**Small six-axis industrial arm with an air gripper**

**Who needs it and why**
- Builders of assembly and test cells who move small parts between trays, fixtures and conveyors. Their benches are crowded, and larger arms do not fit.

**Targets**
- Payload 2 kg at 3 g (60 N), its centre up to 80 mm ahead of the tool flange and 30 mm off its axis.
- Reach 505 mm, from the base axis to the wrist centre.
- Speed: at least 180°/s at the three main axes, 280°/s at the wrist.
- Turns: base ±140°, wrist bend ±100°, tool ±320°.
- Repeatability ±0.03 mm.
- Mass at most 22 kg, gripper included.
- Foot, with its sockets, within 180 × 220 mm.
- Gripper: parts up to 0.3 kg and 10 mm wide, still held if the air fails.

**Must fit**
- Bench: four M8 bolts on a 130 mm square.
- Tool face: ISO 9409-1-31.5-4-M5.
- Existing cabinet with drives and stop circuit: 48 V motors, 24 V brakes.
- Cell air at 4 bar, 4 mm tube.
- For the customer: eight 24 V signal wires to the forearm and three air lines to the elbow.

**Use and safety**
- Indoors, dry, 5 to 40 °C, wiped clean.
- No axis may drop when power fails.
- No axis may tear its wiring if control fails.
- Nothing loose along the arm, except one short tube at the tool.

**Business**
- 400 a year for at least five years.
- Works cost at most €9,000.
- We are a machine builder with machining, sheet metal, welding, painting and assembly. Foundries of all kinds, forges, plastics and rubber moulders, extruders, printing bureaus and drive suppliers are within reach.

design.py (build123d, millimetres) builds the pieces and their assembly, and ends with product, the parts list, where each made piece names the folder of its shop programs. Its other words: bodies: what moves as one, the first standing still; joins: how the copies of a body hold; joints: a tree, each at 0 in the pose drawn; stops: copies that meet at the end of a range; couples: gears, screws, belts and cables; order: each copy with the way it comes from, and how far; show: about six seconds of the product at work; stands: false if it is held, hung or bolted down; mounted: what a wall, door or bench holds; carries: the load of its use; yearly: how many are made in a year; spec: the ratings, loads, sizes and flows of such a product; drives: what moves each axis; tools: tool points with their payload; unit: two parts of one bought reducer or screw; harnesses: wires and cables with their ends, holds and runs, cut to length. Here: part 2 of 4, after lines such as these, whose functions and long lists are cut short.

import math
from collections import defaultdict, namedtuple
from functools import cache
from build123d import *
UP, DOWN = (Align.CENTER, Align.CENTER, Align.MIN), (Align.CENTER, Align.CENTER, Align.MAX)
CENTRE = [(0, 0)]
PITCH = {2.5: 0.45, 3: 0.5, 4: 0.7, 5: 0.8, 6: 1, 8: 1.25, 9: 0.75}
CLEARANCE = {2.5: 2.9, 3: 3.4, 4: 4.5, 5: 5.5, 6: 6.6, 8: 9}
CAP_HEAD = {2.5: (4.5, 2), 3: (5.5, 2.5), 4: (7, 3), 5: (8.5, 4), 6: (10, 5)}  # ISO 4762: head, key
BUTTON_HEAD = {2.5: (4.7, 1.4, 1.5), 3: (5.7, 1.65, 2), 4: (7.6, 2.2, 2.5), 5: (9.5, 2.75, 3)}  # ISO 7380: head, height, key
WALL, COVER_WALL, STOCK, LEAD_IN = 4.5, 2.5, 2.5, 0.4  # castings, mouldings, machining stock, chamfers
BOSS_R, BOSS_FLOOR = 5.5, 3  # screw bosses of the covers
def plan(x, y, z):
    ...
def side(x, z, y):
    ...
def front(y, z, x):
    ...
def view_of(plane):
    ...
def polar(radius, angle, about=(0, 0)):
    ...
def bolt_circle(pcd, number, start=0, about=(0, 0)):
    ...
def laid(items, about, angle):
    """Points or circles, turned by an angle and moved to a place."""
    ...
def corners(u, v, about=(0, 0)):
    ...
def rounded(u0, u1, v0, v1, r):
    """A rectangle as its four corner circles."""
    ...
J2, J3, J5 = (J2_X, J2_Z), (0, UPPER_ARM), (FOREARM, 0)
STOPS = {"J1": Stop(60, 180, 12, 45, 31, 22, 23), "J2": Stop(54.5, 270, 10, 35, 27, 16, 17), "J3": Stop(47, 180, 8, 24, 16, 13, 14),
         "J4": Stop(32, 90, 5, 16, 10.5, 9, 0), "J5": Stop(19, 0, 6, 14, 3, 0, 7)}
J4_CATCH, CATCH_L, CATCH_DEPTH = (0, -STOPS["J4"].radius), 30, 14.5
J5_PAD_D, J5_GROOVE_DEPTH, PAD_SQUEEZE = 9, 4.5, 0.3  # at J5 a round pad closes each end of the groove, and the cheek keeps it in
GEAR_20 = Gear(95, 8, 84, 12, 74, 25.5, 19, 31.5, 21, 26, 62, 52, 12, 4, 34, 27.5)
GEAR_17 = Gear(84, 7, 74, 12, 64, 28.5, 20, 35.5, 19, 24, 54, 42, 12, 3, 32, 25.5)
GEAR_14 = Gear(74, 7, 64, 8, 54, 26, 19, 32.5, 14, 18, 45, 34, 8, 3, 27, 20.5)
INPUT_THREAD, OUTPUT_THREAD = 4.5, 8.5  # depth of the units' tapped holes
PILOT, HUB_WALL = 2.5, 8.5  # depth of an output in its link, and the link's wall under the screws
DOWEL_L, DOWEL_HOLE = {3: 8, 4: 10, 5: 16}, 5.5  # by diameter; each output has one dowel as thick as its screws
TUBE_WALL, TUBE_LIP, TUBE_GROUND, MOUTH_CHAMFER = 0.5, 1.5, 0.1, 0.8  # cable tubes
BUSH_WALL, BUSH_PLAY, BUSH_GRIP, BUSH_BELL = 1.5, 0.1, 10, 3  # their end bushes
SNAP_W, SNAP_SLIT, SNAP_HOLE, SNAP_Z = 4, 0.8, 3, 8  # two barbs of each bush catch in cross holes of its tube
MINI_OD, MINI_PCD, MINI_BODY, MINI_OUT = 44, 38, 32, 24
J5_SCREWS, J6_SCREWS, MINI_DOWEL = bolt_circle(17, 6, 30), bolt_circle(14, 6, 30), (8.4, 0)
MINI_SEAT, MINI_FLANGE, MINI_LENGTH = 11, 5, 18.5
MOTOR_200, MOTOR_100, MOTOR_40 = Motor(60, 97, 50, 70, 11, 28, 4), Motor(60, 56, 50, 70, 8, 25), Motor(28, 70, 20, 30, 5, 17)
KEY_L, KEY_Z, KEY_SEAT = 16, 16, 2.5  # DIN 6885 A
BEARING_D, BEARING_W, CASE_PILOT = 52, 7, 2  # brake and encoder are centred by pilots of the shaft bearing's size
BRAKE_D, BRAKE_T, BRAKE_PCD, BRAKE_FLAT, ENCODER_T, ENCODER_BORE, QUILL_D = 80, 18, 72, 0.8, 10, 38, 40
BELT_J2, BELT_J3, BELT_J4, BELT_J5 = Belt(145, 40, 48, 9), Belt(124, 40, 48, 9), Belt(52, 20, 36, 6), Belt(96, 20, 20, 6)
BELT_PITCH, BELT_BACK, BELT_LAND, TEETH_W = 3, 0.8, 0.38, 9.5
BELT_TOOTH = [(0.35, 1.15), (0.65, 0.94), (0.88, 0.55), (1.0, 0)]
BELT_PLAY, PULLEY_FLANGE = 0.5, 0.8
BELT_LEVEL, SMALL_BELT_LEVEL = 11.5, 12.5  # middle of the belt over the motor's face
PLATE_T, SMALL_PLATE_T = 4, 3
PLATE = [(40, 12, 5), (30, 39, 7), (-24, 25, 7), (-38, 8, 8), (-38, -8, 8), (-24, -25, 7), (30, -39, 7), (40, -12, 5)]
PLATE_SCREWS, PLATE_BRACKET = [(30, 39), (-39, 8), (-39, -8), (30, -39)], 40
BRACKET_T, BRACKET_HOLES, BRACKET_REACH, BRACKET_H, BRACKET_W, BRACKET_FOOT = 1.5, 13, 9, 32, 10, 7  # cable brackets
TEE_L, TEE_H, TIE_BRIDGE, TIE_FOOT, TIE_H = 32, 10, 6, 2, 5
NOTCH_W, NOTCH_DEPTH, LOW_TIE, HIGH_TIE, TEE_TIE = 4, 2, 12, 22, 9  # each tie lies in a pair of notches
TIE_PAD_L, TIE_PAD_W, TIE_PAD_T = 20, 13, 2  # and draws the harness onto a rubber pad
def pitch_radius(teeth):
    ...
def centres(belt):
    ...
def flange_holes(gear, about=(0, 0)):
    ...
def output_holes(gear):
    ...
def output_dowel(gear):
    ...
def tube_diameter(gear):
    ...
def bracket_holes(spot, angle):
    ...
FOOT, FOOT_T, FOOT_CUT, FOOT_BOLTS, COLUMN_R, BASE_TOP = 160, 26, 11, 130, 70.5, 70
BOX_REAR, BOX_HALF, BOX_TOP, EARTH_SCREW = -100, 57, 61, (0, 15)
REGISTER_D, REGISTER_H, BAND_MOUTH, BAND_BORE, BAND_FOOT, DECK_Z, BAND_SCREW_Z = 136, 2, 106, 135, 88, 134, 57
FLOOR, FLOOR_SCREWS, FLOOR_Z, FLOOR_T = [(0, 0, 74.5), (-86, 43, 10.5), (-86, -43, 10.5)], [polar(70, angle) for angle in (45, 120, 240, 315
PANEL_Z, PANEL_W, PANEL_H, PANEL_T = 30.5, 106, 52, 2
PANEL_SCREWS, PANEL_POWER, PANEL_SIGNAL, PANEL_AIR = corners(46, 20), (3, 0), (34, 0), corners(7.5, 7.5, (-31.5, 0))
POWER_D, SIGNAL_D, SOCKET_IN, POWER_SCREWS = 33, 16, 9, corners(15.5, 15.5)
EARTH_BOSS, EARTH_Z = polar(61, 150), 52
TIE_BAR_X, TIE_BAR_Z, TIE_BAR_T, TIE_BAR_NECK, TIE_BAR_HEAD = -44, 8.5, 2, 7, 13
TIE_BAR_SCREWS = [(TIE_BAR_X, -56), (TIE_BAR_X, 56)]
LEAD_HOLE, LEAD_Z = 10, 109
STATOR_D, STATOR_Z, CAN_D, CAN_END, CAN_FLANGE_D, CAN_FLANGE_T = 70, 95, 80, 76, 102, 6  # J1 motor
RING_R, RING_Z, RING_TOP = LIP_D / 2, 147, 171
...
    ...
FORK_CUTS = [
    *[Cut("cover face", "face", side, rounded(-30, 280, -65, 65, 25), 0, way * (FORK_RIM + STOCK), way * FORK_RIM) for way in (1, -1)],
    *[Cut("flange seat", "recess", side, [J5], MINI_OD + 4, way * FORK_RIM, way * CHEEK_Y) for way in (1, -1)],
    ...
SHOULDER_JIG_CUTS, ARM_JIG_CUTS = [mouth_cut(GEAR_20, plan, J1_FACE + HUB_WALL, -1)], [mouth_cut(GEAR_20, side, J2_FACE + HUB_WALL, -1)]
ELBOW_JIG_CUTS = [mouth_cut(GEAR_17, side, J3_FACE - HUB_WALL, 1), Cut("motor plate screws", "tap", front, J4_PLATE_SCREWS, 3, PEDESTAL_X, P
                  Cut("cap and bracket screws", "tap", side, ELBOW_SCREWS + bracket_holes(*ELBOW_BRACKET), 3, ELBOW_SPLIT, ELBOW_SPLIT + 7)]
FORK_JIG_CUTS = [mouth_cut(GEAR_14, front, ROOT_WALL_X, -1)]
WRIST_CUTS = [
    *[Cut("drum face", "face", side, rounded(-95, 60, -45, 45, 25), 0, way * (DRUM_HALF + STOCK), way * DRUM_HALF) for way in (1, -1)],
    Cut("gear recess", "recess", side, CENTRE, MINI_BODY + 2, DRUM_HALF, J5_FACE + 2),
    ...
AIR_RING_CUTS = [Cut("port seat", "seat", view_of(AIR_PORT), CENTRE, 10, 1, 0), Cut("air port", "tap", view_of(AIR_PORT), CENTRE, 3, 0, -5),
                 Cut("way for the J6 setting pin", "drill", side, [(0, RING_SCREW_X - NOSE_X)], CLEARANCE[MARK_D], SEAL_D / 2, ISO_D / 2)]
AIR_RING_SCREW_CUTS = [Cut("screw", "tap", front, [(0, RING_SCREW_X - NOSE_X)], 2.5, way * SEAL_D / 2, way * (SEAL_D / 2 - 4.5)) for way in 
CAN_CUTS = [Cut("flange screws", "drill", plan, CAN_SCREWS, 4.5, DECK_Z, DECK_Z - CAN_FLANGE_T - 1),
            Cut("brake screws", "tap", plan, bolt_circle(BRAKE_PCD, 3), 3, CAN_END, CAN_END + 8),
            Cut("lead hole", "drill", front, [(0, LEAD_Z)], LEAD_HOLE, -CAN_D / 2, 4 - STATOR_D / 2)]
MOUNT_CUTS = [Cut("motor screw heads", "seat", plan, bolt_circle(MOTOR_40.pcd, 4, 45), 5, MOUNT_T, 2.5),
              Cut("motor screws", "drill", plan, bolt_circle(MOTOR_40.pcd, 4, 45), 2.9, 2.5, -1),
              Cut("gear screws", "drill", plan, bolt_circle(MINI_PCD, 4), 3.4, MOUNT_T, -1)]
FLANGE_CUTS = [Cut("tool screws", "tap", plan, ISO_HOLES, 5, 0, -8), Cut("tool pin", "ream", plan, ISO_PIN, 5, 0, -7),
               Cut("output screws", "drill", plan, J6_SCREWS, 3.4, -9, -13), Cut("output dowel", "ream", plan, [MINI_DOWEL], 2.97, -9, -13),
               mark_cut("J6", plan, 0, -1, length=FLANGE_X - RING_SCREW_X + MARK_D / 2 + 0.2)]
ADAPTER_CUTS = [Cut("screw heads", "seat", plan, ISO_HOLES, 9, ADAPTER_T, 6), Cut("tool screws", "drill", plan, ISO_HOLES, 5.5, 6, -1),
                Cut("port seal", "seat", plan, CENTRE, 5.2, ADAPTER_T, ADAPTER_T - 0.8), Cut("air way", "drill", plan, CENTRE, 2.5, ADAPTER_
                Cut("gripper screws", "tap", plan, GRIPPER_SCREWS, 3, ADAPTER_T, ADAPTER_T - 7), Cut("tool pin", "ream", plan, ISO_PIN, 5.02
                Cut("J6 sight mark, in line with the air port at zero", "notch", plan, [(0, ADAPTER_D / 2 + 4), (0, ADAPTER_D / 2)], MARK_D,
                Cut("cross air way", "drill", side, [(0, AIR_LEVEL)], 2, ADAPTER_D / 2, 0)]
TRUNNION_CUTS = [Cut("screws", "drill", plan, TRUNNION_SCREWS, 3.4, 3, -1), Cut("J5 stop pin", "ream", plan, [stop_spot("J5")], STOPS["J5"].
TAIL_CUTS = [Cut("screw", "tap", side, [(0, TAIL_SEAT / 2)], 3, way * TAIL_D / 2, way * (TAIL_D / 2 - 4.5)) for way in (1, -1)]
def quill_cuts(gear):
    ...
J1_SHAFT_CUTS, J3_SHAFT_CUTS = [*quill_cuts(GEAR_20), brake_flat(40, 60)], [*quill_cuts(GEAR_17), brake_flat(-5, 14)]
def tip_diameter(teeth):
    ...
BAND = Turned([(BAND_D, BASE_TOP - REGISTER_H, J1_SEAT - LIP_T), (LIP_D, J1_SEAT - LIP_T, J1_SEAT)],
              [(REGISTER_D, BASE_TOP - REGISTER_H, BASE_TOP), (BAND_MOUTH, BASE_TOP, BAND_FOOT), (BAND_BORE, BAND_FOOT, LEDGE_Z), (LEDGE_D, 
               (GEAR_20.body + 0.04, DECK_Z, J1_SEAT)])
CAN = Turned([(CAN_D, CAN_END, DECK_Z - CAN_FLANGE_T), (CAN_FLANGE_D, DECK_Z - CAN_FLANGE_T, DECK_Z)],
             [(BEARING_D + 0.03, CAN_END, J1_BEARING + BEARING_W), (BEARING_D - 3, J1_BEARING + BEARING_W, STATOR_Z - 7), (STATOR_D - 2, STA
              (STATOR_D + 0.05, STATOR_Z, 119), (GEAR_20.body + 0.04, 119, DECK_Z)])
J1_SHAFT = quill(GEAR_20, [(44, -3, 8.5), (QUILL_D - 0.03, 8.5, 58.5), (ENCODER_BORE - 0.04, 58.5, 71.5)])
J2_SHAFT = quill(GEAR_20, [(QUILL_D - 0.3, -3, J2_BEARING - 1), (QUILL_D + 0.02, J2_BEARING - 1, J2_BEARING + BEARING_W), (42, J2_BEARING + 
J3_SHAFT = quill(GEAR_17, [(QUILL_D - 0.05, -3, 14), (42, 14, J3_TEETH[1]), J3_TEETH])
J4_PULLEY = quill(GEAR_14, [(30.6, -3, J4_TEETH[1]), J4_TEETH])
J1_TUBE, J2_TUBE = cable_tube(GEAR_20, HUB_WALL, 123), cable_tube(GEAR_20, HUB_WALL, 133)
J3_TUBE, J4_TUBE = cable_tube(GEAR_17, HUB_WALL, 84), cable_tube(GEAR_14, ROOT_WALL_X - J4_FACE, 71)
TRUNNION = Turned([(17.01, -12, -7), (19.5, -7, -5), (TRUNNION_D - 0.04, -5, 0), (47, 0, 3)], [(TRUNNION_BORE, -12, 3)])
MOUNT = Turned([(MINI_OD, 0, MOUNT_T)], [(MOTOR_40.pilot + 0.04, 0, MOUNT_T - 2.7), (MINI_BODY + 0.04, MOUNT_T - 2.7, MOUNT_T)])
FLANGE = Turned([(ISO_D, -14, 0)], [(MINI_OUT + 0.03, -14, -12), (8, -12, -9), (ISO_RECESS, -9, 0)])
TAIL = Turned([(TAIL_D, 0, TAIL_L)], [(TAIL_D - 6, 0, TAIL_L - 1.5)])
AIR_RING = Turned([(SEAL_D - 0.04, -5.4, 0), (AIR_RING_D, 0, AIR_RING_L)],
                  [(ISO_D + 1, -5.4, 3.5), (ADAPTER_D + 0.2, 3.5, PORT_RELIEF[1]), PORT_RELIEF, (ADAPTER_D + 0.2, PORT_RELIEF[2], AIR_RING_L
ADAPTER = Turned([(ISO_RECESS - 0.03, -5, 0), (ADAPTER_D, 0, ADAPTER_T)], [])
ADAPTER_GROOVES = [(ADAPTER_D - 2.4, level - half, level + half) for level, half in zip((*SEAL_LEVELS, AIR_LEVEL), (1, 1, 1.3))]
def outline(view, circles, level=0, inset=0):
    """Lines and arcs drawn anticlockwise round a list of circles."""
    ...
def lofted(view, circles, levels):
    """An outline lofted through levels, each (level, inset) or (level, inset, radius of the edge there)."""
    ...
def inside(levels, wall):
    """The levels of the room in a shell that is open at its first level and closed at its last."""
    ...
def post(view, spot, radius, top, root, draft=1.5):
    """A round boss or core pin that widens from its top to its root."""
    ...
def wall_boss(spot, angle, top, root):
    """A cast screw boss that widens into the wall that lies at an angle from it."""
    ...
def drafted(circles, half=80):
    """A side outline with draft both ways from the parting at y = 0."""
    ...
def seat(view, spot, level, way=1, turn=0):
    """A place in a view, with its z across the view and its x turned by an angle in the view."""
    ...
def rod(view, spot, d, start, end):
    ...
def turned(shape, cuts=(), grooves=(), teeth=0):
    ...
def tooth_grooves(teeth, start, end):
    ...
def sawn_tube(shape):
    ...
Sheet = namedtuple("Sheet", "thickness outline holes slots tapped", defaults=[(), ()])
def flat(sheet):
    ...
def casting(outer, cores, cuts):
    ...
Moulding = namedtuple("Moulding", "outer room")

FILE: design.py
def moulding(outer, room, screws, rim, way):
    """A cover's outside with its sunk screw seats, and its room with their bosses, which ribs tie to the wall."""
    with BuildPart() as skin:
        add(outer)
        add([post(side, spot, BOSS_R - COVER_WALL + 0.1, rim + way * BOSS_FLOOR, rim + way * 45, 1) for spot in screws], mode=Mode.SUBTRACT)
        add([rod(side, spot, CLEARANCE[3], rim - way, rim + way * (BOSS_FLOOR + 1)) for spot in screws], mode=Mode.SUBTRACT)
    with BuildPart() as hollow:
        add(room)
        edge = skin.faces().sort_by(Axis.Y)[::way][0].outer_wire()
        for spot in screws:
            wall = edge.closest_points(side(*spot, rim))[0]
            rib = 0.6 if math.dist(spot, (wall.X, wall.Z)) > BOSS_R + COVER_WALL + 2.2 else 3
            add(post(side, spot, BOSS_R + 0.2, rim - 2 * way, rim + way * 45, 1), mode=Mode.SUBTRACT)
            add(lofted(side, [(*spot, rib), (wall.X, wall.Z, rib)], [(rim - 2 * way, 0), (rim + way * 45, -0.6)]), mode=Mode.SUBTRACT)
    return Moulding(skin.part, hollow.part)


def cover(form, cuts=()):
    return casting(form.outer, [form.room], cuts)


# Base
@cache
def base_outer():
    far, near = FOOT / 2 - 5, FOOT / 2 - FOOT_CUT - 2
    foot = [circle for turn in range(0, 360, 90) for circle in laid([(far, near, 5), (near, far, 5)], (0, 0), turn)]
    with BuildPart() as base:
        add(lofted(plan, foot, [(-STOCK, 0), (FOOT_T, 0.6, 2.5)]))
        add(post(plan, (0, 0), COLUMN_R - 0.5, BASE_TOP + STOCK, FOOT_T - 5, 1.1))
        fillet([edge for edge in base.edges().filter_by(GeomType.CIRCLE) if edge.radius > 60 and abs(edge.arc_center.Z - FOOT_T) < 0.1], 3)
        add(lofted(plan, rounded(BOX_REAR - 3.5, -30, -BOX_HALF, BOX_HALF, 6), [(-STOCK, 0), (BOX_TOP, 1.3, 3)]))  # connector box
    return base.part


@cache
def base_cores():
    roof = BAND_SCREW_Z - 1.6
    with BuildPart() as room:
        add(lofted(plan, [(0, 0, 66.2)], [(-STOCK - 1, 0), (roof, 1.2)]))
        add(lofted(plan, rounded(BOX_REAR + 5.5, -20, -51.5, 51.5, 6), [(-STOCK - 1, 0), (roof - 0.5, 1.2, 3)]))
        add(post(plan, (0, 0), BAND_MOUTH / 2 - 1, BASE_TOP + STOCK + 1, roof - 5))
        add(post(plan, EARTH_BOSS, 6, EARTH_Z - STOCK, roof + 1), mode=Mode.SUBTRACT)
    return [room.part]


def make_base():
    return casting(base_outer(), base_cores(), BASE_CUTS + EARTH_CUTS)


def make_band():
    return turned(BAND, BAND_CUTS + BLANK_CUTS)


def make_motor_housing():
    return turned(CAN, CAN_CUTS)


def make_j1_rotor_shaft():
    return turned(J1_SHAFT, J1_SHAFT_CUTS)


BOTTOM_PLATE = Sheet(FLOOR_T, [(u, v, r - 0.4) for u, v, r in FLOOR], [(3.4, FLOOR_SCREWS)])
TIE_BAR_TONGUE = [(TIE_BAR_NECK, -6, -2.5), (TIE_BAR_HEAD, -6, 3), (TIE_BAR_HEAD, 6, 3), (TIE_BAR_NECK, 6, -2.5)]
TIE_BAR = Sheet(TIE_BAR_T, [(*TIE_BAR_SCREWS[0], 4.5), *laid(TIE_BAR_TONGUE, (TIE_BAR_X, 0), 0), (*TIE_BAR_SCREWS[1], 4.5)], [(3.4, TIE_BAR_SCREWS)])
TIE_PAD_EDGE = [(TIE_PAD_L / 2 - 2, TIE_PAD_W / 2 - 2, 2), (NOTCH_W / 2 + 1.2, TIE_PAD_W / 2 - 1, 1)]
TIE_PAD_SIDE = [*TIE_PAD_EDGE, (0, BRACKET_W / 2, -NOTCH_W / 2), *[(-u, v, r) for u, v, r in TIE_PAD_EDGE[::-1]]]
TIE_PAD = Sheet(TIE_PAD_T, TIE_PAD_SIDE + laid(TIE_PAD_SIDE, (0, 0), 180), [])
CONNECTOR_PLATE = Sheet(PANEL_T, rounded(-PANEL_W / 2, PANEL_W / 2, -PANEL_H / 2, PANEL_H / 2, 4),
                        [(3.4, PANEL_SCREWS), (POWER_D + 0.4, [PANEL_POWER]), (SIGNAL_D + 0.3, [PANEL_SIGNAL]), (9.3, PANEL_AIR)], tapped=[(3, laid(POWER_SCREWS, PANEL_POWER, 0))])
SHOULDER_LID = Sheet(LID_T, rounded(-LID_L / 2, LID_L / 2, -LID_W / 2, LID_W / 2, 10), [(3.4, LID_SCREWS), (4.2, BOARD_HOLES)])
MOTOR_PLATE = Sheet(PLATE_T, PLATE, [(MOTOR_200.pilot + 0.4, CENTRE)], [(4.5, PLATE_SCREWS)], [(4, bolt_circle(MOTOR_200.pcd, 4, 45)), (3, bracket_holes((PLATE_BRACKET, 0), 0))])
SMALL_MOTOR_HOLES = [(MOTOR_40.pilot + 0.4, CENTRE), (2.9, bolt_circle(MOTOR_40.pcd, 4, 45))]
J4_MOTOR_PLATE = Sheet(SMALL_PLATE_T, [(10, PEDESTAL_Z, 5), (-4, PEDESTAL_Z, 5), (-10, 11, 4.5), (-10, -11, 4.5), (-4, -PEDESTAL_Z, 5), (10, -PEDESTAL_Z, 5)],
                       SMALL_MOTOR_HOLES, [(3.4, laid(J4_PLATE_SCREWS, (-J4_MOTOR[0], 0), 0))])
J5_MOTOR_PLATE = Sheet(SMALL_PLATE_T, J5_PLATE, SMALL_MOTOR_HOLES, [(3.4, J5_PLATE_SCREWS)])


def make_bottom_plate():
    return flat(BOTTOM_PLATE)


def make_tie_bar():
    """Spans the open underside of the base; the harness is tied to the neck of its tongue, behind the head."""
    return flat(TIE_BAR)


def make_tie_pad():
    """Wider than the steel that it is bonded to, and notched like it."""
    return flat(TIE_PAD)


def make_connector_plate():
    return flat(CONNECTOR_PLATE)


def make_shoulder_lid():
    return flat(SHOULDER_LID)


def make_motor_plate():
    return flat(MOTOR_PLATE)


def make_j4_motor_plate():
    return flat(J4_MOTOR_PLATE)


def make_j5_motor_plate():
    return flat(J5_MOTOR_PLATE)


def make_battery_board():
    with BuildPart() as board:
        Box(BOARD_L, BOARD_W, BOARD_T, align=UP)
        with Locations(*BOARD_HOLES):
            Hole(1.6)
        with Locations(*CELL_PEGS):
            Hole(1.3)
    return board.part


def bracket_blank():
    """A foot for two screws and an upright finger."""
    t, reach = BRACKET_T, BRACKET_REACH
    with BuildPart() as bracket:
        with BuildSketch(Plane.XZ) as section:
            Polygon((0, 0), (reach, 0), (reach, BRACKET_H), (reach - t, BRACKET_H), (reach - t, t), (0, t), align=None)
            fillet(section.vertices().sort_by_distance((reach, 0, 0))[0], 2 * t)
            fillet(section.vertices().sort_by_distance((reach - t, t, 0))[0], t)
        extrude(amount=BRACKET_W / 2, both=True)
        with BuildSketch():
            SlotCenterToCenter(BRACKET_HOLES, BRACKET_FOOT, rotation=90)
            with Locations(*bracket_holes((0, 0), 0)):
                Circle(CLEARANCE[3] / 2, mode=Mode.SUBTRACT)
        extrude(amount=t)
    return bracket.part


def make_cable_bracket():
    """The harness is tied along its finger, in one of two pairs of notches."""
    with BuildPart() as bracket:
        add(bracket_blank())
        with Locations(*[(BRACKET_REACH, way * BRACKET_W / 2, z) for way in (1, -1) for z in (LOW_TIE, HIGH_TIE)]):
            Box(4 * BRACKET_T, 2 * NOTCH_DEPTH, NOTCH_W, mode=Mode.SUBTRACT)
    return bracket.part


def make_cable_tee():
    """The bracket with a bar on top, for a harness that runs across it."""
    with BuildPart() as tee:
        add(bracket_blank())
        with Locations((BRACKET_REACH - BRACKET_T / 2, 0, BRACKET_H)):
            Box(BRACKET_T, TEE_L, TEE_H, align=DOWN)
        with Locations(*[(BRACKET_REACH, way * TEE_TIE, z) for way in (1, -1) for z in (BRACKET_H - TEE_H, BRACKET_H)]):
            Box(4 * BRACKET_T, NOTCH_W, 2 * NOTCH_DEPTH, mode=Mode.SUBTRACT)
    return tee.part


# Shoulder
@cache
def shoulder_outer():
    raw_face = SHOULDER_NEAR - STOCK
    with BuildPart() as tray:  # the belt runs in here, under the long cover
        add([lofted(side, circles, [(raw_face - 1, WALL), (WEB_Y - 1.5, WALL + 0.7, 2)]) for circles in (SKIRT, BULGE)])
        add([post(side, spot, BOSS_R, raw_face - 2, WEB_Y) for spot in SHOULDER_SCREWS], mode=Mode.SUBTRACT)
    with BuildPart() as shoulder:
        add(lofted(side, SHOULDER, [(SHOULDER_NEAR + 0.5, 1.3, 2), (0, 0), (SHOULDER_FAR, 1.3, 7)]))
        add([lofted(side, circles, [(raw_face, 0.1), (SHOULDER_NEAR + 2, 0)]) for circles in (SKIRT, BULGE)])
        add(rod(plan, (0, 0), 2 * RING_R, RING_Z - 10, RING_TOP + 10) & drafted(rounded(-90, 90, RING_Z - 4.5, RING_TOP + 1.3, 3)))  # turning ring
        add(post(side, J2, BARREL_R - 2.2, BARREL_FACE + STOCK, 50, 1.2))  # J2 barrel
        add(rod(plan, (EYE_X, 0), 20, EYE_TOP - 12, EYE_TOP))  # boss for a lifting eye
        add(lofted(side, laid(rounded(-14, 1.5, -13, 13, 6), (CHIN.origin.X, CHIN.origin.Z), -36), [(-12, 0.4, 4), (0, 0), (52, 1.1, 4)]))  # pad under the barrel
        add(tray.part, mode=Mode.SUBTRACT)
    return shoulder.part


MOTOR_WINDOW = rounded(-33, 98, -32, 32, 6)
HATCH = laid(rounded(-39, 39, -14, 30, 4), (LID.origin.X, LID.origin.Z), 17)
TAIL_ROOM = [(-101, 207, 2.5), (-88, 162, 8), (-56, 158, 4), (-56, 184, 4), (*J2_MOTOR, -53.5)]  # follows the belt's tray at a wall's thickness


@cache
def shoulder_cores():
    with BuildPart() as room:
        add(lofted(side, SHOULDER_ROOM, [(WEB_BACK, WALL + 0.8, 3), (0, WALL), (SHOULDER_FAR - WALL, WALL + 1.2, 3)]))
        add(lofted(side, TAIL_ROOM, [(SHOULDER_NEAR + 5, 0.4, 2), (WEB_BACK + 5, 0)]))  # corner of the tail
        add(lofted(side, [(*TAIL_SCREW, WALL)], [(SHOULDER_NEAR + 13, 0, 2), (SHOULDER_NEAR, -0.4)]), mode=Mode.SUBTRACT)  # boss of the tail screw
        add(rod(plan, (0, 0), 2 * RING_R + 2, RING_Z - 5, RING_TOP - 2), mode=Mode.SUBTRACT)  # floor
        add(rod(plan, (0, 0), 72, RING_Z, J1_FACE + HUB_WALL + 1.5), mode=Mode.SUBTRACT)
        add([post(side, J2, 55, J2_SEAT - 8, SHOULDER_FAR), post(side, J2, 66, J2_SEAT, SHOULDER_FAR)], mode=Mode.SUBTRACT)  # seat of the J2 gear, floor of its stop groove
        add(lofted(side, laid(rounded(-52, 52, -6.5, 10, 4), (LID.origin.X, LID.origin.Z), 17), [(-60, -1.3), (0, 0), (60, -1.3)]), mode=Mode.SUBTRACT)  # frame of the lid
        add(lofted(side, HATCH, [(-34, 0.8, 3), (0, 0), (34, 0.8, 3)]))
        add(post(side, J2, 32, -34, WEB_Y), mode=Mode.SUBTRACT)  # bearing boss
        add(post(side, J2, 23, WEB_Y - 3, -30))
        add(post(side, J2, 34, J2_SEAT + 5, 35))
        add(post(side, J2, 46, BARREL_FACE + STOCK + 1, J2_SEAT + STOCK))
        add(lofted(side, laid(MOTOR_WINDOW, J2_MOTOR, J2_BELT_ANGLE), [(WEB_Y - 3, 0), (WEB_BACK + 2, -0.3)]))
        add([post(side, spot, 7, SHOULDER_FAR - WALL - 2, SHOULDER_FAR, 30) for spot in VALVE_HOLES], mode=Mode.SUBTRACT)
    with BuildPart() as recess:
        add(rod(plan, (0, 0), 135, RING_Z - 6, J1_FACE - PILOT - STOCK))
        add(lofted(plan, rounded(50, 80, -22, 22, 3), [(RING_Z - STOCK, 0), (J1_FACE, -0.5)]), mode=Mode.SUBTRACT)  # lug of the J1 stop
    return [room.part, recess.part]


def make_shoulder():
    return casting(shoulder_outer(), shoulder_cores(), SHOULDER_CUTS + VALVE_CUTS + SHOULDER_JIG_CUTS)


@cache
def shoulder_cover_form():
    parts = [(SKIRT, SKIRT_LEVELS), (BULGE, BULGE_LEVELS)]
    return moulding([lofted(side, *part) for part in parts], [lofted(side, circles, inside(levels, COVER_WALL)) for circles, levels in parts], SHOULDER_SCREWS, SHOULDER_NEAR, -1)


def make_shoulder_cover():
    return cover(shoulder_cover_form())


def make_j2_input_shaft():
    return turned(J2_SHAFT, quill_cuts(GEAR_20), teeth=BELT_J2.driven)


# Upper arm
@cache
def arm_outer():
    return lofted(side, ARM, [(ARM_FACE - STOCK, 0.3, 4), (ARM_PARTING, 0), (ARM_RIM + STOCK, ARM_TAPER)])


ARM_WINDOWS = [[(0, 0, 33), (*TEE_PAD, 15)], laid(MOTOR_WINDOW, J3_MOTOR, 90), [(*J3, 41)]]


@cache
def arm_cores():
    floor, web = ARM_FACE + WALL, ARM_RIM - 6
    with BuildPart() as room:
        add(lofted(side, ARM, [(floor, WALL, 3), (web, tuple(WALL + 0.85 * taper for taper in ARM_TAPER), 3)]))
        add(lofted(side, [(0, 0, 36), (*TEE_PAD, 15)], [(J2_FACE + HUB_WALL + 1.5, 0, 2), (floor - 1, -0.5)]), mode=Mode.SUBTRACT)  # J2 hub
        add(post(side, stop_spot("J2"), STOPS["J2"].pin, ARM_FACE + STOPS["J2"].depth + 2, floor - 1), mode=Mode.SUBTRACT)
        add([post(side, J3, 57, ARM_FACE + 12, floor - 1), post(side, J3, 52, J3_SEAT + 6.5, floor - 1)], mode=Mode.SUBTRACT)  # seat of the J3 gear
        add([post(side, spot, BOSS_R, BRAKE_Y, J3_SEAT) for spot in BRAKE_POSTS], mode=Mode.SUBTRACT)
        add(post(side, J3, BRAKE_RING_R, BRAKE_Y + 2, BRAKE_Y - BRAKE_RING_T), mode=Mode.SUBTRACT)  # seat of the J3 brake, on three posts
        add(post(side, J3, BEARING_D / 2 - STOCK, BRAKE_Y + 3, BRAKE_Y - BRAKE_RING_T - 1))
        add(post(side, J3, 29, J3_SEAT + 10, J3_SEAT - 5))
        add(post(side, J3, 40, J3_SEAT - STOCK, ARM_FACE - STOCK - 1))
        add([lofted(side, circles, [(ARM_RIM + STOCK + 1, 0), (web - 2, -0.3)]) for circles in ARM_WINDOWS])
    return [room.part]


def make_upper_arm():
    return casting(arm_outer(), arm_cores(), ARM_CUTS + ARM_JIG_CUTS)


@cache
def arm_cover_form():
    parts = [(ARM_COVER, ARM_COVER_LEVELS), (ARM_BULGE, ARM_BULGE_LEVELS)]
    return moulding([lofted(side, *part) for part in parts], [lofted(side, circles, inside(levels, COVER_WALL)) for circles, levels in parts], ARM_SCREWS, ARM_RIM, 1)


def make_arm_cover():
    return cover(arm_cover_form())


def make_j3_input_shaft():
    return turned(J3_SHAFT, J3_SHAFT_CUTS, teeth=BELT_J3.driven)


# Elbow housing
@cache
def elbow_outer():
    with BuildPart() as elbow:
        add(lofted(side, ELBOW, ELBOW_LEVELS))
        with Locations((BULKHEAD_X - 1.5, ELBOW_SPLIT + 0.3, 0)):
            Box(120, 10, 120, align=(Align.MIN, Align.MAX, Align.CENTER), mode=Mode.SUBTRACT)
        add(lofted(side, ELBOW, inside(CAP_LEVELS, COVER_WALL + 1)) & drafted(rounded(BULKHEAD_X, 70, -70, 70, 3)))  # bulkhead, under the cap
        add(lofted(side, ELBOW_HUB, [(20, 0), (BARREL_FACE + STOCK, 1)]))
        add(drafted(rounded(-120, SEAM_X + 3.5, -70, 70, 3)), mode=Mode.INTERSECT)
        add(rod(front, (0, 0), GEAR_14.od + 3, SEAM_X, J4_SEAT + 5) & drafted(rounded(0, J4_SEAT + 3.5, -70, 70, 3)))  # nose for the J4 gear
        add([lofted(front, laid(rounded(-11, 11, -4.5, 4.5, 3), (PEDESTAL_Y, way * (PEDESTAL_Z - 1.2)), 0), [(PEDESTAL_X - STOCK, 0), (BULKHEAD_X + 3, -0.6)]) for way in (1, -1)])
    return elbow.part


@cache
def elbow_cores():
    with BuildPart() as room:
        add(lofted(side, ELBOW, inside(ELBOW_LEVELS, WALL)))
        add(drafted(rounded(-120, BULKHEAD_X + 0.5, -70, 70, 3)), mode=Mode.INTERSECT)
        add([wall_boss(spot, math.copysign(90, spot[1]), ELBOW_SPLIT - 5, 55) for spot in ELBOW_SCREWS], mode=Mode.SUBTRACT)
        add(lofted(side, rounded(-52, -26, -55, ELBOW_AIR_Z + 6.5, 3), [(ELBOW_SPLIT - 5, 0), (55, -1.3)]), mode=Mode.SUBTRACT)  # pad of the air ports
        add(lofted(side, laid(rounded(-22, 4.5, -11, 11, 4), *ELBOW_BRACKET), [(ELBOW_SPLIT - 5, 0), (ELBOW_SPLIT + 11, -0.4)]), mode=Mode.SUBTRACT)  # shelf of the cable bracket
        add(rod(front, (0, 0), GEAR_14.body - 5, BULKHEAD_X - 5, J4_SEAT + 5))
    return [room.part]


def make_elbow_housing():
    return casting(elbow_outer(), elbow_cores(), ELBOW_CUTS + ELBOW_JIG_CUTS)


def between(x0, x1):
    return Solid.make_box(x1 - x0, 200, 200, Plane((x0, -100, -100)))


@cache
def elbow_cap_form():
    return moulding(lofted(side, ELBOW, CAP_LEVELS) & between(-120, SEAM_X), lofted(side, ELBOW, inside(CAP_LEVELS, COVER_WALL)), ELBOW_SCREWS, ELBOW_SPLIT, -1)


def make_elbow_cap():
    return cover(elbow_cap_form())


def make_j4_pulley():
    return turned(J4_PULLEY, quill_cuts(GEAR_14), teeth=BELT_J4.driven)


# Forearm
def fork_slot(half, wall=0):
    """The gap between the cheeks; the root rolls over into it above and below."""
    with BuildPart() as gap:
        with Locations((102, 0, 0)):
            Box(170, 2 * half, 130, align=(Align.MIN, Align.CENTER, Align.CENTER))
        add(lofted(side, rounded(40, SLOT_X, -47, 47, 24), [(-50, wall), (50, wall)]), mode=Mode.SUBTRACT)
    return gap.part

@cache
def fork_outer():
    with BuildPart() as fork:
        add(lofted(side, FORK, FORK_LEVELS))
        add(drafted(rounded(ROOT_X - 3.5, 280, -70, 70, 3)), mode=Mode.INTERSECT)
        add(fork_slot(SLOT_HALF), mode=Mode.SUBTRACT)
        fillet([edge for edge in fork.edges() if edge.center().X > SLOT_X + 1 and abs(abs(edge.center().Y) - SLOT_HALF) < 1e-3], 3)
    return fork.part


@cache
def fork_cores():
    swell, mouth = (-3.6, 0, 0), FORK_RIM + STOCK + 1
    with BuildPart() as room:
        add(lofted(side, FORK_ROOM, [(-mouth, 0), (-30, swell), (0, (-4.2, -0.6, -0.6)), (30, swell), (mouth, 0)]))
        add(fork_slot(CHEEK_Y + 1.8, WALL), mode=Mode.SUBTRACT)
        add([wall_boss(spot, angle, way * (mouth + 1), way * 30) for spot, angle in zip(FORK_SCREWS[1:-1], (90, 90, 0, -90, -90)) for way in (1, -1)], mode=Mode.SUBTRACT)
        add(post(side, LOOP_MOUNT, BOSS_R, LOOP_MOUNT_Y - 2, -CHEEK_Y), mode=Mode.SUBTRACT)
    return [room.part, rod(front, (0, 0), GEAR_14.od - 2, ROOT_X - 5, J4_FACE - PILOT - ROOT_STOCK)]


def make_forearm():
    return casting(fork_outer(), fork_cores(), FORK_CUTS + FORK_JIG_CUTS)


def socket_blister(wall):
    """The teardrop on the near cover, cut off at the socket's face."""
    ridge = Plane((180, -56, 0), x_dir=(0, 0, 1), z_dir=plan(*polar(1, -BLISTER_RISE), 0))
    drop = Solid.extrude(Face(outline(view_of(ridge), [(0, 0, BLISTER_R), (0, -10, BLISTER_R + 0.5)], -62, wall)), ridge.z_dir * 90)
    return drop.split(SOCKET_FACE.offset(-wall), Keep.BOTTOM).split(Plane.XZ.offset(FORK_RIM + 3), Keep.TOP)


def air_blister(wall):
    """The hood over the air port on the far cover."""
    section = Face(outline(view_of(AIR_FACE), AIR_HOOD, -wall, wall))
    return Solid.extrude(section, AIR_FACE.z_dir * -95).split(Plane.XZ.offset(-FORK_RIM - 6 + wall), Keep.BOTTOM)


@cache
def fork_cover_form(way):
    levels = [(way * level, *rest) for level, *rest in FORK_COVER_LEVELS]
    blister = air_blister if way > 0 else socket_blister
    outer, room = [[lofted(side, FORK, shell) & drafted(rounded(ROOT_X - 0.9 + wall, 280, -70, 70, 3)), blister(wall)] for shell, wall in ((levels, 0), (inside(levels, COVER_WALL), COVER_WALL))]
    return moulding(outer, room, CHEEK_SCREWS[way], way * FORK_RIM, way)


SOCKET_CUTS = [Cut("socket hole", "drill", view_of(SOCKET_FACE), CENTRE, 14.2, 0, -4)]
AIR_CUTS = [Cut("air port", "drill", view_of(AIR_FACE), CENTRE, 9.2, 0, -4)]


def make_cable_cheek_cover():
    return cover(fork_cover_form(-1), SOCKET_CUTS)


def make_belt_cheek_cover():
    return cover(fork_cover_form(1), AIR_CUTS)


def make_j1_cable_tube():
    return sawn_tube(J1_TUBE)


def make_j2_cable_tube():
    return sawn_tube(J2_TUBE)


def make_j3_cable_tube():
    return sawn_tube(J3_TUBE)


def make_j4_cable_tube():
    return sawn_tube(J4_TUBE)


def end_bush(gear):
    """A bell mouth over the free end of a cable tube. Each barb has a ramp toward the tube and a square back."""
    tube = tube_diameter(gear) / 2
    bore, skirt = tube - TUBE_WALL - BUSH_PLAY, tube + BUSH_PLAY
    with BuildPart() as bush:
        with BuildSketch(Plane.XZ):
            Polygon((tube - TUBE_WALL, 0), (tube - TUBE_WALL, -SNAP_Z), (skirt + 0.3, -SNAP_Z - SNAP_HOLE / 2), (skirt + 0.3, 0), align=None)
            mirror(about=Plane.YZ)
        extrude(amount=SNAP_HOLE, both=True)
        add(rod(front, (0, -SNAP_Z), SNAP_HOLE - 0.3, -2 * tube, 2 * tube), mode=Mode.INTERSECT)  # the barbs fill the holes
        with BuildSketch(Plane.XZ) as section:
            Polygon((bore, 0), (skirt, 0), (skirt, -BUSH_GRIP), (skirt + BUSH_WALL, -BUSH_GRIP), (skirt + BUSH_WALL, 0),
                    (bore + BUSH_BELL + 1, 0), (bore + BUSH_BELL + 1, BUSH_BELL + 0.2), (bore, BUSH_BELL + 0.2), align=None)
            fillet(section.vertices().sort_by_distance((bore, BUSH_BELL, 0))[0], BUSH_BELL)
            fillet(section.vertices().sort_by_distance((bore + BUSH_BELL + 1, BUSH_BELL, 0))[0], 0.8)
        revolve(axis=Axis.Z)
        with PolarLocations(skirt, 2), Locations((0, SNAP_W / 2)):
            Box(4 * BUSH_WALL, SNAP_SLIT, BUSH_GRIP, align=DOWN, mode=Mode.SUBTRACT)  # a slit beside each barb lets the skirt spring
    return bush.part


def make_end_bush_20():
    return end_bush(GEAR_20)


def make_end_bush_18():
    return end_bush(GEAR_17)


def make_end_bush_13():
    return end_bush(GEAR_14)


# Wrist and tool
@cache
def wrist_outer():
    with BuildPart() as wrist:
        add(rod(front, (0, 0), NOSE_D, TAIL_X - 5, NOSE_X + 5) & drafted(rounded(TAIL_X - 3, NOSE_X + 3, -40, 40, 3)))
        add(drafted([(0, 0, DRUM_R)], DRUM_HALF + STOCK))
    return wrist.part


@cache
def wrist_cores():
    return [rod(front, (0, 0), WRIST_CORE, TAIL_X - 5, NOSE_X + 5)]


def make_wrist_body():
    return casting(wrist_outer(), wrist_cores(), WRIST_CUTS)


def make_trunnion():
    return turned(TRUNNION, TRUNNION_CUTS)


def make_j5_guide_ring():
    """Shut in behind the wrist's bearing. Its pegs lie in keyways of the wrist, and its lug turns the cable guide."""
    rim = WRIST_BEARING_D - 0.1
    with BuildPart() as driver:
        ring(rim, GUIDE_END + 0.2, 0, GUIDE_T)
        ring(rim, rim - 2.4, GUIDE_T, GUIDE_Y - WRIST_BEARING_Y - 0.2)  # only the bearing's outer ring can touch it
        with Locations(*GUIDE_KEYS):
            Cylinder(GUIDE_KEY_D / 2, GUIDE_KEY_L, align=DOWN)
        with Locations((GUIDE_END / 2, 0)):
            Box(2.4, GUIDE_LUG, GUIDE_T, align=UP)
    return driver.part


def make_j5_cable_guide():
    """Lines the trunnion and turns with the wrist. The J6 wires lie still in it and are tied to its reel, from which they roll off into the cheek."""
    bore, end, neck, inner = GUIDE_BORE / 2, GUIDE_END / 2, TRUNNION_BORE / 2 - 0.2, REEL_R - REEL_WALL
    shoulder, floor = GUIDE_T + 0.1, GUIDE_Y - LOOP_Y - REEL_H / 2 - 0.2
    funnel, top, brim = floor - 5, floor + REEL_H, REEL_R + 4.5
    with BuildPart() as guide:
        with BuildSketch(Plane.XZ) as section:
            Polygon((bore, 0), (end, 0), (end, shoulder), (neck, shoulder), (neck, funnel - 1), (inner + 1, floor - 1.3), (brim, floor - 1.3), (brim, floor),
                    (inner, floor), (bore, funnel), align=None)
            for corner, radius in (((bore, 0), 1.2), ((bore, funnel), 6), ((brim, floor), 0.8)):
                fillet(section.vertices().sort_by_distance(corner)[0], radius)
        revolve(axis=Axis.Z)
        with BuildSketch(Plane.XY.offset(floor)):
            SlotArc(Edge.make_three_point_arc(*[polar(inner + REEL_WALL / 2, REEL_TIE - 14 + share * REEL_ARC) for share in (0, 0.5, 1)]), REEL_WALL)
        extrude(amount=REEL_H)
        with Locations(Rot(0, 0, REEL_TIE)), Locations((REEL_R, 0, floor), (REEL_R, 0, top - 1)):
            Box(4 * REEL_WALL, NOTCH_W, 1.6, align=UP, mode=Mode.SUBTRACT)  # window and notch for the tie
        with GridLocations(SNAP_W + SNAP_SLIT, 0, 2, 1):
            Box(SNAP_SLIT, TRUNNION_BORE, BUSH_GRIP, align=UP, mode=Mode.SUBTRACT)
        with BuildSketch(mode=Mode.PRIVATE) as barb:
            Polygon((bore, 1.2), (bore, -2), (end - 0.3, -2), (end + 0.55, -0.4), (end + 0.55, 0), (end, 0), (end, 1.2), align=None)
        for turn in (-16, 164):  # two barbs catch behind the ring
            revolve(Plane.YZ.rotated((0, 0, turn)) * barb.sketch, Axis.Z, 32)
        with Locations((end, 0)):
            Box(4, GUIDE_LUG + 0.2, shoulder, align=UP, mode=Mode.SUBTRACT)
    return guide.part


def make_j6_motor_mount():
    return turned(MOUNT, MOUNT_CUTS)


def make_wrist_cap():
    return turned(TAIL, TAIL_CUTS)


def make_tool_flange():
    return turned(FLANGE, FLANGE_CUTS)


def make_air_ring():
    """Stands still on the wrist and feeds air into the adapter that turns in it."""
    return turned(AIR_RING, AIR_RING_CUTS + AIR_RING_SCREW_CUTS)


def make_gripper_adapter():
    return turned(ADAPTER, ADAPTER_CUTS, ADAPTER_GROOVES)


FINGER = Sheet(FINGER_T, [(60, 0, 3), (2, 4, 2), (2, -4, 2)], [], tapped=[(3, FINGER_SCREWS)])
FINGER_PAD = Sheet(PAD_T, [FINGER.outline[0], (44, 0, 3)], [])


def make_finger():
    return flat(FINGER)


def make_finger_pad():
    return flat(FINGER_PAD)


# Bought parts
def ring(outer, inner, start, end, mode=Mode.ADD):
    """Adds a plain ring to the part that is being built, or takes one out."""
    with BuildSketch(Plane.XY.offset(start)) as section:
        Circle(outer / 2)
        if inner:
            Circle(inner / 2, mode=Mode.SUBTRACT)
    extrude(section.sketch, amount=end - start, mode=mode)


def holes(spots, d, start, end):
    add([rod(plan, spot, d, start, end) for spot in spots], mode=Mode.SUBTRACT)


def hexagon(across, start, end, mode=Mode.ADD):
    with BuildSketch(Plane.XY.offset(start)) as section:
        RegularPolygon(across / 2, 6, major_radius=False)
    extrude(section.sketch, amount=end - start, mode=mode)


def make_ring(outer, inner, length):
    with BuildPart() as piece:
        ring(outer, inner, 0, length)
    return piece.part


def make_shaft_bearing(inner):
    """The outer ring, or the inner ring with its row of balls."""
    pitch = (BEARING_D + QUILL_D) / 2
    with BuildPart() as race:
        ring(*((pitch - 2, QUILL_D) if inner else (BEARING_D, pitch + 0.6)), 0, BEARING_W)
        with Locations((0, 0, BEARING_W / 2)):
            Torus(pitch / 2, 1.5 if inner else 1.55, mode=Mode.ADD if inner else Mode.SUBTRACT)
    return race.part


def make_cap_screw(m, length):
    head, key = CAP_HEAD[m]
    with BuildPart() as screw:
        Cylinder(head / 2, m, align=UP)
        Cylinder(m / 2, length, align=DOWN)
        chamfer(screw.edges().sort_by(Axis.Z)[-1], m / 10)
        hexagon(key, m / 2, m, Mode.SUBTRACT)
    return screw.part


def make_button_screw(m, length):
    head, height, key = BUTTON_HEAD[m]
    with BuildPart() as screw:
        Cylinder(head / 2, height, align=UP)
        fillet(screw.edges().sort_by(Axis.Z)[-1], 0.85 * height)
        Cylinder(m / 2, length, align=DOWN)
        hexagon(key, 0.4 * height, height, Mode.SUBTRACT)
    return screw.part


def make_set_screw(m, length):
    with BuildPart() as screw:
        Cylinder(m / 2, length, align=DOWN)
        chamfer(screw.edges().sort_by(Axis.Z)[0], 0.5)
        hexagon(m / 2, -0.4 * length, 0, Mode.SUBTRACT)
    return screw.part


def make_dowel(d, length):
    with BuildPart() as pin:
        Cylinder(d / 2, length, align=UP)
        chamfer(pin.edges().filter_by(GeomType.CIRCLE), d / 10)
    return pin.part


def make_o_ring(bore, cord):
    with BuildPart() as seal:
        Torus((bore + cord) / 2, cord / 2)
    return seal.part


def make_nut(thread, across):
    with BuildPart() as nut:
        hexagon(across, 0, 3)
        Hole(thread / 2)
    return nut.part


def make_lead_bush():
    with BuildPart() as bush:
        ring(LEAD_HOLE + 0.06, LEAD_HOLE - 1.6, -4, 0)
        ring(LEAD_HOLE + 3, LEAD_HOLE - 1.6, 0, 1.5)
        fillet(bush.edges().group_by(Axis.Z)[-1], 0.8)
    return bush.part


def make_stop_pad(axis):
    stop = STOPS[axis]
    return make_ring(stop.pad, stop.pin - PAD_SQUEEZE, stop.length - stop.depth)


def make_key(motor):
    with BuildPart() as key:
        with BuildSketch():
            SlotOverall(KEY_L, motor.key)
        extrude(amount=motor.key)
        chamfer(key.edges().filter_by(Plane.XY), 0.2)
    return key.part


def key_seat(motor):
    return seat(front, (0, KEY_Z), KEY_SEAT - motor.shaft / 2, -1, 90)


def make_gear_housing(gear):
    with BuildPart() as case:
        ring(gear.body, 0, -gear.depth, gear.face - PILOT - 1)
        chamfer(case.edges().filter_by(GeomType.CIRCLE), 0.8)
        ring(gear.od, 0, 0, gear.flange)
        holes(flange_holes(gear), 3.5, 0, gear.flange)
        if gear is GEAR_14:
            holes([J4_CATCH], STOPS["J4"].pin + 0.02, 0, gear.flange)
        holes(bolt_circle(0.86 * gear.body, 6, 30), 0.07 * gear.body, -gear.depth, 2 - gear.depth)  # sunk screws of the cover
        holes(CENTRE, gear.out_d + 0.4, 2, gear.face)  # the output turns in here on crossed rollers
        Hole(gear.shaft / 2 + 0.2)
    return case.part


def make_gear_output(gear):
    with BuildPart() as disc:
        ring(gear.out_d, gear.shaft + 0.9, 2.3, gear.face)
        chamfer(disc.edges().filter_by(GeomType.CIRCLE), 0.5)
        holes(output_holes(gear), gear.out_m, gear.face - OUTPUT_THREAD, gear.face)
        holes([output_dowel(gear)], gear.out_m + 0.02, gear.face - DOWEL_HOLE, gear.face)
    return disc.part


def make_gear_input(gear):
    with BuildPart() as shaft:
        ring(gear.shaft, gear.bore, -gear.input, gear.face - 0.5)
        ring(gear.in_d, gear.bore, -gear.input, -gear.depth - 0.4)
        holes(bolt_circle(gear.in_pcd, 6), 3, -gear.input, INPUT_THREAD - gear.input)
    return shaft.part


def make_mini_gear_housing():
    with BuildPart() as case:
        ring(MINI_BODY, 20.2, -MINI_LENGTH, -PILOT)
        ring(MINI_OD, MINI_BODY, -MINI_SEAT - MINI_FLANGE, -MINI_SEAT)
        holes(bolt_circle(MINI_PCD, 4), 3.4, -MINI_LENGTH, 0)
        holes(CENTRE, MINI_OUT + 0.2, -6.7, 0)
        holes(CENTRE, MINI_OUT + 3.2, -6.7, -4.3)  # race of the four-point bearing
        holes(CENTRE, 27.2, -15.2, -9.8)
    return case.part


def make_mini_gear_output(screws):
    with BuildPart() as disc:
        Cylinder(MINI_OUT / 2, 6.5, align=DOWN)
        ring(MINI_OUT + 3, 0, -6.5, -4.5)
        holes(screws, 3, -6, 0)
        holes([MINI_DOWEL], 3.02, -DOWEL_HOLE, 0)
    return disc.part


SHAFT_FLAT, FLAT_START, PULLEY_SCREW_Z, HUB_SCREW_Z, HUB_SCREWS = 0.5, 4, 10, 12.5, (60, 180)
BUS_PLUG, BRAKE_PLUG, USER_PLUG = "DF11 2x3", "JST PH 2", "JST SH 9"
SOCKET_ROOM = {"Mini-Fit 2x3": (14.2, 10, 9.2), "Nano-Fit 2x3": (8.9, 6.9, 6.2), BUS_PLUG: (8.4, 5.4, 4.7), BRAKE_PLUG: (6.2, 4.9, 4.7), USER_PLUG: (10.4, 3.2, 2.7)}
BRAKE_SOCKETS = {"brake": (BRAKE_PLUG, Rot(0, 0, 25) * seat(front, (0, BRAKE_T - 5), BRAKE_D / 2))}
ENCODER_SOCKETS = {name: (BUS_PLUG, Rot(0, 0, angle) * seat(front, (0, ENCODER_T / 2), BRAKE_D / 2)) for name, angle in (("in", -25), ("out", 25))}
USER_SOCKETS = {"wires": (USER_PLUG, seat(plan, (0, 0), -7, -1))}


def motor_sockets(motor):
    """The plug and place of each socket: power, and the encoder line in and out."""
    if motor is MOTOR_40:
        plug, places = "Nano-Fit 2x3", [seat(plan, spot, -motor.length, -1) for spot in ((0, 7), (-5.5, -2), (5.5, -2))]
    else:
        plug, places = "Mini-Fit 2x3", [seat(front, (y, 10 - motor.length), motor.square / 2 + 3, 1, turn) for y, turn in ((0, 0), (12, 90), (-12, 90))]
    return dict(zip(("power", "in", "out"), zip((plug, BUS_PLUG, BUS_PLUG), places)))


def socket_rooms(sockets):
    for plug, place in sockets.values():
        with Locations(place):
            Box(*SOCKET_ROOM[plug], align=DOWN, mode=Mode.SUBTRACT)


def flatted(d, start, end, depth=SHAFT_FLAT):
    """A shaft with a flat toward +x."""
    return rod(plan, (0, 0), d, start, end).split(Plane.YZ.offset(d / 2 - depth), Keep.BOTTOM)


def make_wave_generator(shaft):
    with BuildPart() as plug:
        ring(20, 0, 0.3 - MINI_LENGTH, -7)
        ring(27, 0, -15, -10)
        add(flatted(MOTOR_40.shaft + (0 if shaft else 0.03), -MINI_LENGTH - 9.5, -7), mode=Mode.ADD if shaft else Mode.SUBTRACT)
        if shaft:
            ring(8, 0, BELT_J5.width / 2 + BELT_PLAY + PULLEY_FLANGE - MINI_SEAT - SMALL_BELT_LEVEL, -7)  # shoulder for the pulley
    return plug.part


def make_servo_case(motor):
    with BuildPart() as case:
        with BuildSketch():
            RectangleRounded(motor.square, motor.square, 7)
        extrude(amount=20 - motor.length)
        with Locations((0, 0, -6)), Locations(*corners(motor.square / 2, motor.square / 2)):
            Box(19, 19, motor.length, align=DOWN, mode=Mode.SUBTRACT)  # room for the screws
        ring(motor.square - 4, 0, -motor.length, 20 - motor.length)  # encoder
        ring(motor.pilot, 0, 0, 3)
        holes(bolt_circle(motor.pcd, 4, 45), 4.5, -6, 0)
        holes(CENTRE, motor.shaft + 0.1, -25, 3)
        with Locations(motor_sockets(motor)["power"][1]):
            Box(33, 13, 12, align=DOWN)
        socket_rooms(motor_sockets(motor))
    return case.part


def make_small_servo_case(motor):
    with BuildPart() as case:
        with BuildSketch():
            RectangleRounded(motor.square, motor.square, 4)
        extrude(amount=26 - motor.length)
        ring(motor.square - 2, 0, -motor.length, 26 - motor.length)  # brake and encoder
        ring(motor.pilot, 0, 0, 2)
        holes(bolt_circle(motor.pcd, 4, 45), 2.5, -5, 0)
        holes(CENTRE, motor.shaft + 0.1, -25, 2)
        socket_rooms(motor_sockets(motor))
    return case.part


def make_servo_shaft(motor):
    with BuildPart() as shaft:
        ring(motor.shaft, 0, -24.8, FLAT_START)
        add(flatted(motor.shaft, FLAT_START, motor.reach))
        if motor.key:
            with BuildSketch(Plane(key_seat(motor))):
                SlotOverall(KEY_L, motor.key)
            extrude(amount=motor.key, mode=Mode.SUBTRACT)
    return shaft.part


def make_pulley(belt, motor, flanged=True):
    half, tip = belt.width / 2 + BELT_PLAY, tip_diameter(belt.driver)
    large = belt.driver > 20
    with BuildPart() as pulley:
        Cylinder(tip / 2, 2 * half)
        tooth_grooves(belt.driver, -half, half)
        if flanged:
            ring(tip + 4, 0, half, half + PULLEY_FLANGE)
            ring(tip + 4, 0, -half - PULLEY_FLANGE, -half)
        if large:
            ring(28, 0, half, PULLEY_SCREW_Z + 4)
        if flanged:
            Hole(motor.shaft / 2)
        else:
            ring(10, 0, FLAT_START - SMALL_BELT_LEVEL, -half)  # the hub stops on the shoulder of the shaft's flat
            add(flatted(motor.shaft, -SMALL_BELT_LEVEL, half), mode=Mode.SUBTRACT)
        if motor.key:
            Box(motor.shaft / 2 - KEY_SEAT + motor.key + 0.3, motor.key, tip, align=(Align.MAX, Align.CENTER, Align.CENTER), mode=Mode.SUBTRACT)
        add(rod(front, (0, PULLEY_SCREW_Z * large), 4 if large else 3, 0, tip), mode=Mode.SUBTRACT)
    return pulley.part


def belt_run(belt):
    """Pitch radii, distance of the axes, slope and length of the straight runs."""
    r1, r2, apart = pitch_radius(belt.driver), pitch_radius(belt.driven), centres(belt)
    slope = math.asin((r2 - r1) / apart)
    return r1, r2, apart, math.degrees(slope), apart * math.cos(slope)


def belt_point(belt, along, out):
    """A point of the belt: along its pitch line, clockwise from the back of the motor's pulley, and outside that line."""
    r1, r2, apart, slope, run = belt_run(belt)
    half, wrap = belt.teeth * BELT_PITCH / 2, r1 * math.radians(90 - slope)
    if not 0 <= along <= half:
        x, y = belt_point(belt, -along % (2 * half), out)
        return x, -y
    if along < wrap:
        return polar(r1 + out, 180 - math.degrees(along / r1))
    if along < wrap + run:
        return polar(along - wrap, slope, polar(r1 + out, 90 + slope))
    return polar(r2 + out, math.degrees((half - along) / r2), (apart, 0))


def groove_angle(belt):
    """By how much the driven pulley stands turned from the line of centres, to meet the belt's teeth."""
    return belt.teeth % 2 * 180 / belt.driven


def make_belt(belt):
    r1, r2, apart, *_ = belt_run(belt)
    tooth = [(-u, depth) for u, depth in BELT_TOOTH[::-1]] + BELT_TOOTH
    with BuildPart() as loop:
        with BuildSketch():
            add(Face(outline(plan, [(0, 0, r1 + BELT_BACK), (apart, 0, r2 + BELT_BACK)])))
            Polygon(*[belt_point(belt, k * BELT_PITCH + u, 0.03 - BELT_LAND - depth) for k in range(belt.teeth) for u, depth in tooth][::-1], align=None, mode=Mode.SUBTRACT)
        extrude(amount=belt.width)
    return loop.part


def make_stator():
    with BuildPart() as stator:
        ring(STATOR_D, 51, 0, 10)
        with PolarLocations(26, 18):
            Box(3, 1.6, 10, align=UP, mode=Mode.SUBTRACT)  # slot mouths
        ring(STATOR_D - 4, 56, -5, 15)  # potted end windings
    return stator.part


def make_rotor():
    with BuildPart() as rotor:
        ring(49.8, QUILL_D, 0, 12)
        with PolarLocations(24.5, 20):
            Box(3, 1.2, 12, align=UP, mode=Mode.SUBTRACT)  # gaps between the magnets
    return rotor.part


def make_hollow_case(thickness, sockets):
    """The fixed part of a hollow-shaft brake or encoder, with a pilot in front and its recess behind."""
    with BuildPart() as case:
        ring(BRAKE_D, QUILL_D + 6.6, 0, thickness)
        ring(BEARING_D, QUILL_D + 6.6, -CASE_PILOT, 0)
        holes(CENTRE, BEARING_D + 0.03, thickness - CASE_PILOT - 0.2, thickness)
        ring(63, 0, 3.7, 6.3, Mode.SUBTRACT)
        holes(bolt_circle(BRAKE_PCD, 3), 3.4, 0, thickness)
        socket_rooms(sockets)
    return case.part


def hub_screw(angle):
    return Rot(0, 0, angle) * seat(front, (0, HUB_SCREW_Z), QUILL_D / 2 + 3)


def make_hollow_disc(length, bore, flat=0):
    """Hub and disc of a hollow-shaft brake, driven by a flat, or of an encoder, held by two set screws."""
    with BuildPart() as disc:
        ring(QUILL_D + 6, 0, 2, length)
        ring(62, 0, 4, 6)
        if flat:
            add(flatted(bore, 0, length, flat), mode=Mode.SUBTRACT)
        else:
            Hole(bore / 2)
            with Locations(*map(hub_screw, HUB_SCREWS)):
                Cylinder(1.5, 10, mode=Mode.SUBTRACT)
    return disc.part


def make_round_socket(thread, collar, inner, outer, contacts, keys=1, screws=(), behind=None):
    with BuildPart() as socket:
        ring(thread, 0, -inner, 0)
        if screws:
            with BuildSketch():
                RectangleRounded(collar, collar, 3)
            extrude(amount=2.5)
            holes(screws, 3.4, 0, 2.5)
        else:
            ring(collar, 0, 0, 2.5)
        ring(thread + 1, thread - 3, 2.5, outer)
        holes([spot for circle in contacts for spot in bolt_circle(*circle)], 1.6 if screws else 1, 0, 2.5)
        with Locations((0, 0, 2.5)), PolarLocations(thread / 2 - 1.6, keys):
            Box(1.2, 1.5, outer - 3.5, align=UP)
        socket_rooms(behind or {})
    return socket.part


def make_dust_cap():
    with BuildPart() as cap:
        ring(12, 0, 0, 1.5)
        fillet(cap.edges().sort_by(Axis.Z)[-1], 1)
        ring(11.2, 8, -3, 0)
        with Locations((5, 0, 0)):
            Box(3, 2, 3, align=DOWN, mode=Mode.SUBTRACT)  # clears the socket's key
    return cap.part


UNION_IN, UNION_OUT, FITTING_L = 16, 9, 14
HOSE_D, USER_HOSE_D, GRIPPER_HOSE_D = 4, 3, 2  # outside, and inside the arm, where thinner hoses bear the joints' twist


def make_bulkhead_union(inner_hose):
    with BuildPart() as union:
        ring(9, 0, 2 - UNION_IN, UNION_OUT - 2)
        ring(7.5, 0, -UNION_IN, UNION_OUT)  # release collars
        hexagon(11, 0, 4)
        holes(CENTRE, HOSE_D + 0.1, -4, UNION_OUT)
        Hole(inner_hose / 2 + 0.05)
    return union.part


def make_air_fitting():
    with BuildPart() as fitting:
        ring(3, 0, -3, 0)
        hexagon(8, 0, 5)
        ring(7.8, 0, 5, FITTING_L)
        holes(CENTRE, 4.1, 3, FITTING_L)
        Hole(0.6)
    return fitting.part


def make_hole_plug():
    with BuildPart() as plug:
        ring(ACCESS_D + 3, 0, 0, 1.5)
        ring(ACCESS_D, ACCESS_D - 3, -WALL - 0.9, 0)
        ring(ACCESS_D + 0.8, ACCESS_D - 3, -WALL - 2.8, -WALL - 0.9)  # the barb clears the thickest wall that the foundry casts
        chamfer(plug.edges().group_by(Axis.Z)[0].sort_by(SortBy.RADIUS)[-1], 1)
    return plug.part


def make_tie_mount():
    with BuildPart() as mount:
        Box(8, 8, TIE_FOOT, align=UP)
        with Locations((TIE_BRIDGE, 0, 0)):
            Box(6, 8, TIE_H, align=UP)
        with Locations((TIE_BRIDGE, 0, 2)):
            Box(4, 8, 2, align=UP, mode=Mode.SUBTRACT)
        Hole(1.7)
    return mount.part


def make_gripper_body():
    with BuildPart() as body:
        with BuildSketch():
            RectangleRounded(18, 28, 2)
        extrude(amount=GRIPPER_L)
        with BuildSketch():
            SlotOverall(38, 10)
        extrude(amount=3)
        holes(GRIPPER_SCREWS, 3.4, 0, 3)
        holes(CENTRE, 2.5, 0, 6)  # air port
        with PolarLocations(0, 2), Locations((*JAW_TRACK, GRIPPER_L - 3)):
            Box(3.6, JAW_FOOT + JAW_STROKE, 3, align=(Align.CENTER, Align.MIN, Align.MIN), mode=Mode.SUBTRACT)
            Box(6.1, JAW_FOOT + JAW_STROKE, 4.1, align=(Align.CENTER, Align.MIN, Align.MAX), mode=Mode.SUBTRACT)
    return body.part


def make_gripper_jaw():
    inner = (Align.CENTER, Align.MIN, Align.MIN)
    with BuildPart() as jaw:
        with Locations((0, 0, 0.1)):
            Box(17, 12.5, JAW_L, align=inner)
        chamfer(jaw.edges().filter_by(Axis.Z), 0.8)
        with Locations((JAW_TRACK[0], JAW_TRACK[1] - PAD_T, -7.05)):
            Box(6, JAW_FOOT, 4, align=inner)
            Box(3.5, JAW_FOOT, 6.4, align=inner)
        with Locations((JAW_TRACK[0], 0, -1)):
            Box(3.5, JAW_FOOT + JAW_TRACK[1] - PAD_T, 2, align=inner)
        with Locations((0, 0, 3)):
            Box(12.1, FINGER_T, JAW_L, align=inner, mode=Mode.SUBTRACT)  # seat of the finger
        for z, _ in FINGER_SCREWS:
            add([rod(side, (0, z + 3), 3.4, 0, 13), rod(side, (0, z + 3), 5.8, 8.2, 13)], mode=Mode.SUBTRACT)
    return jaw.part


# Pieces
WHITE, CAST, ALLOY, HARD_ALLOY, STEEL, STAINLESS = "#f1f1ee paint", "aluminium A356", "aluminium 6061-T6", "aluminium 7075-T6", "mild steel S235", "stainless steel 303"
MADE = [
    (CAST, WHITE, ["Base", "Shoulder", "Upper arm", "Elbow housing", "Forearm"]),
    (CAST, "black paint", ["Wrist body"]),
    ("PC-ABS", "#f1f1ee plastic", ["Shoulder cover", "Arm cover", "Elbow cap", "Cable cheek cover", "Belt cheek cover"]),
    (ALLOY, "black paint", ["Band"]),
    (ALLOY, "aluminium", ["Motor housing", "J6 motor mount", "Wrist cap", "Air ring", "Gripper adapter"]),
    (HARD_ALLOY, "aluminium", ["J2 input shaft", "J3 input shaft", "J4 pulley", "Finger"]),
    ("steel C45", "steel", ["J1 rotor shaft"]),
    (STAINLESS, "stainless steel", ["Trunnion", "Tool flange"]),
    ("stainless steel 304", "stainless steel", ["J1 cable tube", "J2 cable tube", "J3 cable tube", "J4 cable tube"]),
    (STEEL, "zinc steel", ["Motor plate", "J5 motor plate"]),
    ("aluminium 5052-H32", "aluminium", ["J4 motor plate"]),
    ("rubber NBR", "light grey rubber", ["Finger pad"]),
    ("steel DC01", "zinc steel", ["Bottom plate", "Tie bar", "Cable bracket", "Cable tee", "Connector plate"]),
    ("aluminium 5052-H32", WHITE, ["Shoulder lid"]),
    ("FR4", "green plastic", ["Battery board"]),
    ("rubber NBR", "black rubber", ["Tie pad"]),
    ("PA12", "white plastic", ["End bush 20", "End bush 18", "End bush 13", "J5 guide ring", "J5 cable guide"]),
]
PIECES = {name: {"folder": name.lower().replace(" ", "_"), "material": material, "finish": finish} for material, finish, names in MADE for name in names}


def buy(piece, name, material, finish, grams, threads=(), **more):
    PIECES[piece] = {"bought": name, "material": material, "finish": finish, "grams": grams, "threads": list(threads), **more}


def threads(spots, d, start, end, male=False, pitch=None):
    return [{"male": male, "d": d, "pitch": pitch or PITCH[d], "from": [*spot, start], "to": [*spot, end]} for spot in spots]
